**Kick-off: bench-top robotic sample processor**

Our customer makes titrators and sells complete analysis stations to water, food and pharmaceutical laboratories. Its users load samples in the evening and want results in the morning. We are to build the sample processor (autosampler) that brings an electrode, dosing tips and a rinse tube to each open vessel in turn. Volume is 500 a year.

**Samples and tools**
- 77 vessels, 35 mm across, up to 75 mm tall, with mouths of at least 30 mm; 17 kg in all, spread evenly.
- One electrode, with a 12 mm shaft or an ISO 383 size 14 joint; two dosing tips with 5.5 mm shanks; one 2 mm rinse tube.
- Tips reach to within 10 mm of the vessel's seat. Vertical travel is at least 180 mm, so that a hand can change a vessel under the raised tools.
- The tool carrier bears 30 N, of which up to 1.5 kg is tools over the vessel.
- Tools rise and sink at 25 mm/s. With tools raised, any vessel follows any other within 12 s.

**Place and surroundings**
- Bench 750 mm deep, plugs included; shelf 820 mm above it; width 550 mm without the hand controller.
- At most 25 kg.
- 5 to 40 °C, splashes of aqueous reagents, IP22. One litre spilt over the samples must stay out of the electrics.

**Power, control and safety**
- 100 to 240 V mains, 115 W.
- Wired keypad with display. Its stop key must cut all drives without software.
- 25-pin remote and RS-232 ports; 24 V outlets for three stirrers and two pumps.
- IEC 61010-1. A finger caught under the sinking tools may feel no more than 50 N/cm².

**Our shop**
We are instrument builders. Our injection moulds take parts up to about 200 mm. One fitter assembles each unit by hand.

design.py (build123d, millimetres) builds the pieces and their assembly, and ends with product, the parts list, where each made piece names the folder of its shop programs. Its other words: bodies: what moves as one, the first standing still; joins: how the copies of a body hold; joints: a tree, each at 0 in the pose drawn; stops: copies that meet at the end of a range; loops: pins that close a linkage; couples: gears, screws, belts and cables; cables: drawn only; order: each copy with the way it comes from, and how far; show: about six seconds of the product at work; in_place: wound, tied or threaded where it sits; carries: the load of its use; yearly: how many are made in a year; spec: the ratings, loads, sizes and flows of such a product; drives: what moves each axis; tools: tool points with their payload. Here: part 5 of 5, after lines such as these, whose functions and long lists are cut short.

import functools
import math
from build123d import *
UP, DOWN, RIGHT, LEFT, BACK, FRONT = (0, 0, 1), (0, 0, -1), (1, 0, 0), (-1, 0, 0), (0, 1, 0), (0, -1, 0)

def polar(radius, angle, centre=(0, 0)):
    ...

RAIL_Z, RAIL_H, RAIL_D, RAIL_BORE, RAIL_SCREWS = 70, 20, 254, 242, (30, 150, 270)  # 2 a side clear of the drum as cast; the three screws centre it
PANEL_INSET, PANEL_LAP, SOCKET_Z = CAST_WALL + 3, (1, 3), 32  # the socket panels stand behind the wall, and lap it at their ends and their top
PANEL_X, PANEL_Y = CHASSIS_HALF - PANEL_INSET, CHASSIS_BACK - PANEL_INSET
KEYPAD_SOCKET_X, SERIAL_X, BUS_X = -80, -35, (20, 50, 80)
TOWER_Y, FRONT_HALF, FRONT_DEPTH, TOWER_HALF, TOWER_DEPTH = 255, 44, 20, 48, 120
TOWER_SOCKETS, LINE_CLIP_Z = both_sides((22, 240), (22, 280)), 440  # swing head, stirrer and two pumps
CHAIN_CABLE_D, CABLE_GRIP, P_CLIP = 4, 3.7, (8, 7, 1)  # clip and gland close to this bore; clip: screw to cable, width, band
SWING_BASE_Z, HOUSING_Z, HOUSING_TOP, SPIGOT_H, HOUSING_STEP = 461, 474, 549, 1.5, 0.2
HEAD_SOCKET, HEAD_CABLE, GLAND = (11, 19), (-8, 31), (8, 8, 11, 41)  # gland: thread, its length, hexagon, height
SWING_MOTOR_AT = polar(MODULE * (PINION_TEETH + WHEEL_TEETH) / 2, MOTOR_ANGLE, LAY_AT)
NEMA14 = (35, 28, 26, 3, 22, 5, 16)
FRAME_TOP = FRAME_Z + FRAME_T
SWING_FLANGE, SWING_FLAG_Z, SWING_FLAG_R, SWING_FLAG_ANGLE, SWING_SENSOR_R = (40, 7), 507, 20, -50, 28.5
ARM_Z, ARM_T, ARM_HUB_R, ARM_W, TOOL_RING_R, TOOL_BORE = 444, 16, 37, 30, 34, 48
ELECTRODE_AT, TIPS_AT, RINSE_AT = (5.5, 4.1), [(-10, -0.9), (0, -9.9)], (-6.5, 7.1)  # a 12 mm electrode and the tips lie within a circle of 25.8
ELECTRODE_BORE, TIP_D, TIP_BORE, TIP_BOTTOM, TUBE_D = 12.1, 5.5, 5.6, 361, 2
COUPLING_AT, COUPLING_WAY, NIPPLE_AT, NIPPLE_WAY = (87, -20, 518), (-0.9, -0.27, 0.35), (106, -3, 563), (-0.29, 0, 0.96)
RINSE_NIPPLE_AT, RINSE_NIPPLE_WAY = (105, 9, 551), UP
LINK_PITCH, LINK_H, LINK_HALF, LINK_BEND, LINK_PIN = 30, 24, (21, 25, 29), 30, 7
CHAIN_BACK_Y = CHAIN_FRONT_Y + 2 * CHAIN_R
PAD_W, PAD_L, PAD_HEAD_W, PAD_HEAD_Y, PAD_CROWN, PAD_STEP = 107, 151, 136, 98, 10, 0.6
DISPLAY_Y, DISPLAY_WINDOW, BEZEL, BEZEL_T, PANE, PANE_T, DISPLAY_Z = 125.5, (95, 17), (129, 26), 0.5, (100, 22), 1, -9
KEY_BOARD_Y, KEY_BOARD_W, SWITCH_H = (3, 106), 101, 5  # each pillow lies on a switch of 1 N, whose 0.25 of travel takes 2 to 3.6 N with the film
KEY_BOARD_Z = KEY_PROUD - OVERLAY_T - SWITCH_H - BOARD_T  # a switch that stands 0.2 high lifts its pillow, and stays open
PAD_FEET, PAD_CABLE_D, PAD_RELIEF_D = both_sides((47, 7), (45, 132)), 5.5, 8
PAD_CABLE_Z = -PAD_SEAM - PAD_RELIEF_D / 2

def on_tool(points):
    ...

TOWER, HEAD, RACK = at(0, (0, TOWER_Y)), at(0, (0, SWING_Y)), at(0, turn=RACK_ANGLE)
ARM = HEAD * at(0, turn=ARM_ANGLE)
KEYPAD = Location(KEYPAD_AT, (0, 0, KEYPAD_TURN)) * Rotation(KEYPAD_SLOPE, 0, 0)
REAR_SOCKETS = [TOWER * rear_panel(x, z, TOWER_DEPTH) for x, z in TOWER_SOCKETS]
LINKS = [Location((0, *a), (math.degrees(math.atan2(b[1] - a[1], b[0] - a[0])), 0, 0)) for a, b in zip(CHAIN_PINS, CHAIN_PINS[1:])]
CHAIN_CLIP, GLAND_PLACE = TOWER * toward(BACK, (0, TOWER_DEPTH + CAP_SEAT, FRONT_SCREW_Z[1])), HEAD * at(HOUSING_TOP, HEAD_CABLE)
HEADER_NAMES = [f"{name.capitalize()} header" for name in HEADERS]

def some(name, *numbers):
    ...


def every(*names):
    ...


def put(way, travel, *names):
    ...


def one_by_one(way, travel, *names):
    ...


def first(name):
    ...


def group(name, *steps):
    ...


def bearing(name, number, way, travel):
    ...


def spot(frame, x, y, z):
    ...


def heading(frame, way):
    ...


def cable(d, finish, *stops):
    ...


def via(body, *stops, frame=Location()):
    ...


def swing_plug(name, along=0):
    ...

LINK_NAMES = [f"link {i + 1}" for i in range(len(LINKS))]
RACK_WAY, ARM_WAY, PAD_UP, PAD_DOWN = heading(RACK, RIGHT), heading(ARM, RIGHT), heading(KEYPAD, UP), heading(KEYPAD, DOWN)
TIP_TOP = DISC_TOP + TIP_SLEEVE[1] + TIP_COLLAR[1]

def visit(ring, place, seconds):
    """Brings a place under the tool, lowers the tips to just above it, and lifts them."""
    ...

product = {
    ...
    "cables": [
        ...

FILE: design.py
        cable(CHAIN_CABLE_D, "#d9dbd8 plastic", *via("base", (spot(REAR_SOCKETS[0], 0, 0, 30), BACK), ((-50, 425, 219), (-1, 0, 0.1)), ((-88, 415, 247), (-0.6, 0, 0.8)),
                                         ((-106, 405, 300), UP), ((-88, 397, 365), (0.45, 0, 0.9)),
                                         ((-50, 390, 410), (0.7, 0, 0.7)), ((0, TOWER_Y + TOWER_DEPTH + 7, LINE_CLIP_Z), UP),
                                         *[(spot(CHAIN_CLIP, -P_CLIP[0], y, CABLE_GRIP / 2 + P_CLIP[2]), UP) for y in (8, -15)], ((-7, CHAIN_BACK_Y + 17, 535), (0, -1, 0.2))),
              *[stop for name, place in zip(LINK_NAMES, LINKS) for stop in via(name, ((-6, LINK_PITCH / 2, -4), BACK), frame=place)],
              *via("lift", ((0, 0, GLAND[3]), DOWN), ((0, 0, -GLAND[1]), DOWN), frame=GLAND_PLACE)),
        # Its stripped cores, and the tool socket's, are long enough for the hood to be lifted off the plugs
        cable(3, "grey plastic", *via("lift", ((*HEAD_CABLE, HOUSING_TOP - GLAND[1]), DOWN), ((-18, 31, 531.5), LEFT), ((-31, 17, 534), FRONT), ((-30, -10, 537), FRONT),
                                      ((-12, -29, 539), RIGHT), ((3, -17, 539), BACK), ((-8, -8, 539), LEFT), swing_plug("cable"), frame=HEAD)),
        cable(1.5, "grey plastic", *via("lift", ((*HEAD_SOCKET, HOUSING_TOP - 13), DOWN), ((16, 19, 531), RIGHT), ((24, 28, 533), BACK), ((29, 36, 535), RIGHT),
                                        ((35, 26, 537), FRONT), ((32, -4, 540), FRONT), ((22, -22, 540), LEFT), ((17, -13, 538), (0.5, 0.85, -0.2)), swing_plug("tool"), frame=HEAD)),
        *[cable(1.2, f"{colour} plastic", *via("lift", ((SWING_MOTOR_AT[0] + x, SWING_MOTOR_AT[1] - NEMA14[0] / 2, FRAME_TOP + NEMA14[1] - 3), FRONT),
                                               ((x + 0.2, 3.5, 532), (0, -0.3, 0.95)), ((x + 0.4, -2, 536), FRONT), swing_plug("motor", x), frame=HEAD))
          for x, colour in zip((-3, -1, 1, 3), ("black", "green", "blue", "red"))],
        cable(2, "grey plastic", *via("lift", ((*polar(SWING_SENSOR_R, -40), FRAME_TOP + 13), UP), ((21.8, -18.3, 529), UP), ((17.6, -13.2, 535.5), (-0.63, 0.78, 0)),
                                      swing_plug("home"), frame=HEAD)),
        cable(PAD_CABLE_D, "#77797a plastic",
              *via("base", ((16, KEY_BOARD_Y[1] - 8, KEY_BOARD_Z - 4.5), BACK), ((5, DISPLAY_Y + 2, DISPLAY_Z - 5), (-0.4, 0.9, 0)),
                   ((0, PAD_L + PAD_CROWN - 5, PAD_CABLE_Z), BACK), ((0, PAD_L + PAD_CROWN + 8, PAD_CABLE_Z), BACK), frame=KEYPAD),
              *via("base", ((-349, 31, 7), (-0.8, 0.6, -0.2)), ((-387, 54, 3), (-0.9, 0.4, 0)), ((-416, 73, 3), (-0.65, 0.75, 0)), ((-442, 117, 3), (-0.5, 0.85, 0)),
                   ((-450, 165, 3), (0.3, 0.95, 0)),
                   ((-250, 400, 3), (0.7, 0.7, 0)), ((-125, 475, 14), RIGHT), ((KEYPAD_SOCKET_X, PANEL_Y + 36, SOCKET_Z), FRONT))),
        cable(1, "grey plastic", *via("base", ((-25, KEY_BOARD_Y[1] - 8, KEY_BOARD_Z - 3), BACK), ((-25, DISPLAY_Y - 12, DISPLAY_Z - 3), BACK),
                                      ((-25, DISPLAY_Y, DISPLAY_Z), UP), frame=KEYPAD)),
        # Two dosing tubes and a rinse tube; their nipples hang on them, and go into the user's dosing units and pump
        cable(TUBE_D, "#e4efec plastic", *via("swing", ((*on_tool(TIPS_AT)[1], TIP_TOP), UP), ((112, -15, 502), (-0.7, -0.15, 0.7)), (COUPLING_AT, COUPLING_WAY), frame=ARM)),
        cable(TUBE_D, "#e4efec plastic", *via("swing", ((*on_tool(TIPS_AT)[0], TIP_TOP), UP), ((116, -1, 520), (-0.12, 0, 1)), (NIPPLE_AT, NIPPLE_WAY), frame=ARM)),
        cable(TUBE_D, "#e4efec plastic", *via("swing", ((*on_tool([RINSE_AT])[0], ARM_Z), UP), ((*on_tool([RINSE_AT])[0], TIP_TOP), UP),
                                              ((113, 3, 520), (-0.4, 0.2, 0.9)), (RINSE_NIPPLE_AT, RINSE_NIPPLE_WAY), frame=ARM)),
    ],
    "order": [
        first("Chassis"),
        bearing("Spindle", 1, UP, 70), put(UP, 60, "Bearing spacer"),
        group("spindle", first("Spindle"), put(DOWN, 120, "Bearing retainer"), bearing("Spindle", 2, DOWN, 120)), put(UP, 120, "@spindle"), put(UP, 20, "Retainer screw"),
        group("table drive", first("Drive plate"), put(UP, 40, "Table motor", "Table motor rotor"),
              group("countershaft unit", first("Countershaft housing"), bearing("Countershaft", 1, DOWN, 15), bearing("Countershaft", 2, UP, 15), put(UP, 80, "Countershaft")),
              put(UP, 50, "@countershaft unit"), put(DOWN, 20, *some("Drive washer", 5, 6, 7)), put(DOWN, 20, "Drive screw, thread lock"),
              *one_by_one(DOWN, 45, "Motor pulley", "Countershaft shim", "Large counter pulley", "Small counter pulley"),
              put(RIGHT, 8, *some("Pulley set screw, thread lock", 1, 2, 3)), {"put": every("First table belt"), "in_place": "wound"},
              put(UP, 60, "Table motor screw"), put(DOWN, 30, *some("Drive washer", 1, 2, 3, 4)), put(DOWN, 30, "Table motor lock nut")),
        put(DOWN, 110, "@table drive"), *one_by_one(DOWN, 70, "Spindle wave washer", "Preload sleeve"),
        {"put": every("Parallel key"), "path": [[8 * v for v in RACK_WAY], [0, 0, -50]]}, *one_by_one(DOWN, 60, "Spindle pulley", "Spindle nut, thread lock"),
        {"put": every("Second table belt"), "in_place": "wound"}, *one_by_one(DOWN, 70, "Drive plate washer", "Drive plate screw, thread lock"), put(UP, 15, "Blanking plug"),
        put(DOWN, 70, "Tower cable bush"), *one_by_one(DOWN, 60, "Earth lock washer-2", "Earth lug-2", "Earth screw"),
        group("tower", first("Tower profile"), put(BACK, 80, "Lift gearmotor", "Lift gearmotor shaft"), put(FRONT, 60, "Gearmotor screw, thread lock"),
              group("pulley on its freewheel", first("Lift pulley"), put(FRONT, 20, "Lift freewheel")), *one_by_one(FRONT, 60, "@pulley on its freewheel", "Lift collar"),
              put(UP, 10, "Pulley set screw, thread lock-4"),
              put(FRONT, 60, "Idler stud", "Tower earth screw"), *one_by_one(BACK, 60, "Tension block", "Earth lock washer-3", "Earth lug-3", "Earth nut-3"),
              put(FRONT, 60, "Idler pulley"), put(UP, 30, "Idler clip"), {"put": every("Lift belt"), "in_place": "wound"},
              put(FRONT, 60, "Home sensor-1", "Sensor cable bush"), put(FRONT, 60, *some("Sensor screw", 1, 2)),
              group("guide", first("Tower foot"), put(UP, 30, "Guide rod"), put(DOWN, 30, "Guide rod screw"), put(UP, 440, "Stop tube"), put(UP, 350, *some("Buffer", 1, 2)),
                    group("carriage", first("Carriage"), put(DOWN, 40, *some("Ball bushing", 1, 2)), put(UP, 40, *some("Ball bushing", 3, 4)),
                          put(BACK, 20, "Belt clamp"), put(FRONT, 40, "Belt clamp screw, thread lock")),
                    put(UP, 100, "@carriage"), put(UP, 30, *some("Buffer", 3, 4))),
              put(FRONT, 130, "@guide"), put(DOWN, 30, "Foot screw"),
              *one_by_one(UP, 40, "Lift flag", "Lift flag screw, thread lock", "Tower head plate", "Head plate screw", "Jack screw, thread lock"),
              *one_by_one(BACK, 60, "Idler washer", "Idler nut, thread lock"),
              *one_by_one(FRONT, 60, "Right cheek", "Left cheek", "Cheek screw, thread lock"),
              group("tower front", first("Tower front cover"), put(FRONT, 15, "Tower standoff"),
                    group("beaker sensor", first("Tower board"), put(FRONT, 10, "Infrared emitter", "Infrared receiver"), put(FRONT, 10, "Emitter shroud")),
                    *one_by_one(BACK, 30, "@beaker sensor", "Tower board screw")),
              *one_by_one(FRONT, 70, "@tower front", "Front cover screw"), put(LEFT, 10, *some("Ledge pin", 1, 2)), put(RIGHT, 10, *some("Ledge pin", 3, 4)),
              group("lower rear", first("Lower rear panel"), put(RIGHT, 10, *some("Rear panel nut", 1, 2))),
              group("tower rear", first("Upper rear panel"), put(RIGHT, 10, *some("Rear panel nut", 3, 4)),
                    put(BACK, 20, "Swing socket", *some("Outlet socket", 3, 4, 5)), put(FRONT, 20, "Socket nut-4", *some("Outlet socket nut", 3, 4, 5)),
                    put(BACK, 10, "Line clip")),
              *one_by_one(BACK, 30, "@tower rear", "@lower rear"), put(LEFT, 15, *some("Rear panel screw", 1, 2, 3, 4), "Guard pin-1", "Guard stud-1"),
              put(RIGHT, 15, *some("Rear panel screw", 5, 6, 7, 8), "Guard pin-2", "Guard stud-2"),
              put(UP, 60, "Tower cap"), put(FRONT, 20, *some("Tower cap screw", 1, 2)), put(BACK, 20, *some("Tower cap screw", 3, 4)),
              *one_by_one(UP, 40, "Chain anchor", "Chain anchor screw"), *one_by_one(BACK, 20, "Cable clamp", "Cable clamp screw")),
        put(UP, 20, "Tower dowel"), put(UP, 80, "@tower"), put(DOWN, 70, "Tower bolt"),
        group("electrics", first("Bottom cover"), put(DOWN, 15, "Main standoff", "Earth stud"), put(LEFT, 10, "Inlet nut"),
              *one_by_one(UP, 45, "Earth lock washer-1", "Earth lug-1", "Earth nut-1", *some("Earth lug", 4, 5, 6), "Earth lock washer-4", "Earth nut-2", "Power supply"),
              *one_by_one(DOWN, 15, "Supply washer", "Supply screw"),
              put(RIGHT, 40, "Mains inlet"), put(LEFT, 20, "Remote socket"), put(FRONT, 20, "Nine-pin socket", "Serial port"),
              put(RIGHT, 20, "Inlet screw", *some("Socket screw", 1, 2), *some("Outlet socket", 1, 2)),
              put(BACK, 20, *some("Socket screw", 3, 4, 5, 6), "Bus socket"), put(LEFT, 20, *some("Outlet socket nut", 1, 2)), put(FRONT, 20, *some("Socket nut", 1, 2, 3)),
              group("controller", first("Main board"), put(UP, 10, *HEADER_NAMES)), *one_by_one(UP, 45, "@controller", "Main board screw")),
        # The cover is wired while it lies beside the chassis; the service loops fold in as it closes
        *one_by_one(DOWN, 50, "@electrics", "Cover screw", "Rubber foot", "Rubber foot screw"),
        put(UP, 145, "Stirrer rail"), *[put((*polar(1, angle), 0), 15, f"Rail screw-{i + 1}") for i, angle in enumerate(RAIL_SCREWS)], put(RIGHT, 40, "Plug cover"),
        *one_by_one(UP, 20, "Plug cover washer", "Plug cover screw"),
        *one_by_one(UP, 30, "Chassis cable bush-1", "Code board spacer", "Code board", "Code board screw"),
        group("pan", first("Drip pan"), put(DOWN, 10, "Drain nipple")), {"put": ["@pan"], "path": [[0, 0, 110], [0, -400, 0]]}, *one_by_one(UP, 30, "Pan clamp", "Pan screw"),
        group("platter", first("Platter"), put(UP, 10, "Driving pin"), put(DOWN, 20, "Index magnet")),
        *one_by_one(UP, 85, "@platter", "Platter screw, thread lock", "Knob stud, thread lock"),
        group("swing head", first("Swing base"), bearing("Swing", 1, DOWN, 15), bearing("Layshaft", 1, UP, 15),
              group("output shaft", first("Swing shaft"), put(DOWN, 15, "Arm dowel"), put(UP, 55, "Swing wave washer")), put(DOWN, 60, "@output shaft"),
              group("output", first("Output gear"), put(DOWN, 15, "Stop pin")), put(UP, 40, "@output"), put([-v for v in ARM_WAY], 25, "Gear spring pin"),
              group("lay gear", first("Layshaft"), put(UP, 20, "Layshaft wheel")), *one_by_one(UP, 45, "@lay gear", "Frame post"),
              group("frame", first("Gear frame"), bearing("Layshaft", 2, DOWN, 15), bearing("Swing", 2, UP, 15),
                    group("pinion on its motor", {"put": every("Swing motor", "Swing motor rotor")}, put(DOWN, 20, "Motor pinion")), put(UP, 30, "@pinion on its motor"),
                    put(DOWN, 20, "Swing motor screw, thread lock")),
              *one_by_one(UP, 45, "@frame", "Frame screw", "Flag sleeve", "Swing flag", "Swing flag washer", "Swing flag screw, thread lock", "Home sensor-2"),
              put(UP, 30, *some("Sensor screw", 3, 4)), *one_by_one(UP, 30, "Swing board spacer", "Swing board", "Swing board screw"),
              group("hood", first("Swing housing"), put(UP, 20, "Tool socket", "Cable gland"), *one_by_one(DOWN, 80, "Cable gland nut", "Socket nut-5")), put(UP, 80, "@hood"),
              put(LEFT, 15, "Housing screw-1"), put(RIGHT, 15, "Housing screw-2"), *one_by_one(BACK, 20, "Chain plate", "Chain plate screw"),
              put(UP, 50, "Chain end"), put(FRONT, 30, "Chain end screw")),
        put(FRONT, 60, "@swing head"), put(LEFT, 15, *some("Swing base screw, thread lock", 1, 2)), put(RIGHT, 15, *some("Swing base screw, thread lock", 3, 4)),
        *[{"put": [link], "in_place": "opened"} for link in some("Chain link")], put(BACK, 20, "Swing head plug"),  # the links snap over each other's pins
        group("arm", first("Arm"), *one_by_one(UP, 30, "Tool disc", "Tool disc screw", "Rinse sleeve", "Electrode sleeve", "Tip sleeve", "Tip ring"), put(UP, 120, "Dosing tip"),
              *one_by_one(UP, 20, "Stand foot", "Stand rod"), *one_by_one(DOWN, 30, "Arm washer-4", "Stand screw, thread lock"),
              group("holder", first("Upper holder"), put(heading(ARM, BACK), 10, "Holder insert", "Tube clip"), put(heading(ARM, FRONT), 30, "Tube clip screw")),
              put(UP, 100, "@holder"), put(heading(ARM, BACK), 10, "Holder set screw"), put(UP, 40, "Tube nipple"), put(heading(ARM, FRONT), 40, "Tube coupling")),
        {"put": ["@arm"], "path": [[0, 0, -16], [120 * v for v in ARM_WAY]]}, put(DOWN, 30, *some("Arm washer", 1, 2, 3)), put(DOWN, 30, "Arm screw, thread lock"),
        group("rack", first("Rack floor"), put(UP, 10, "Rack post", "Rack handle"), put(DOWN, 25, "Rack floor screw"),
              group("code", first("Magnet bar"), put(DOWN, 10, "Code magnet")), *one_by_one(UP, 25, "@code", "Magnet bar screw", "Rack plate", "Rack plate screw")),
        {"put": ["@rack"], "path": [[0, 0, 75], [0, -500, 0]]}, put(UP, 60, "Rack knob"),
        put(UP, 350, "Guard"), *one_by_one(LEFT, 20, "Guard washer-1", "Guard nut-1"), *one_by_one(RIGHT, 20, "Guard washer-2", "Guard nut-2"),
        group("keypad", first("Keypad bottom shell"), group("keyboard", first("Keypad board"), put(PAD_UP, 10, "Status lamp")),
              *one_by_one(PAD_UP, 20, "@keyboard", "Display", "Keypad board screw"),
              *one_by_one(PAD_UP, 20, "Keypad cable relief", "Keypad top shell"), put(PAD_DOWN, 30, "Keypad shell screw"),
              *one_by_one(PAD_UP, 10, "Display pane", "Keypad overlay", "Display bezel"), put(DOWN, 10, "Keypad foot")),
        put(UP, 60, "@keypad"), put(BACK, 20, "Keypad plug"),
    ],
    "show": [*visit(1, 6, 1.4), *visit(3, 3, 1.2)],
    "spec": {"grams": 20000,
             "volts": 230, "watts": 115, "ip": 22, "celsius": [5, 40], "size": [None, None, 733],
             "flows": [{"of": "water", "bar": 1, "in": spot(ARM, *tip, TIP_TOP - 1), "out": spot(ARM, *tip, TIP_BOTTOM + 1), "bore": 0.8} for tip in on_tool(TIPS_AT)]},
}
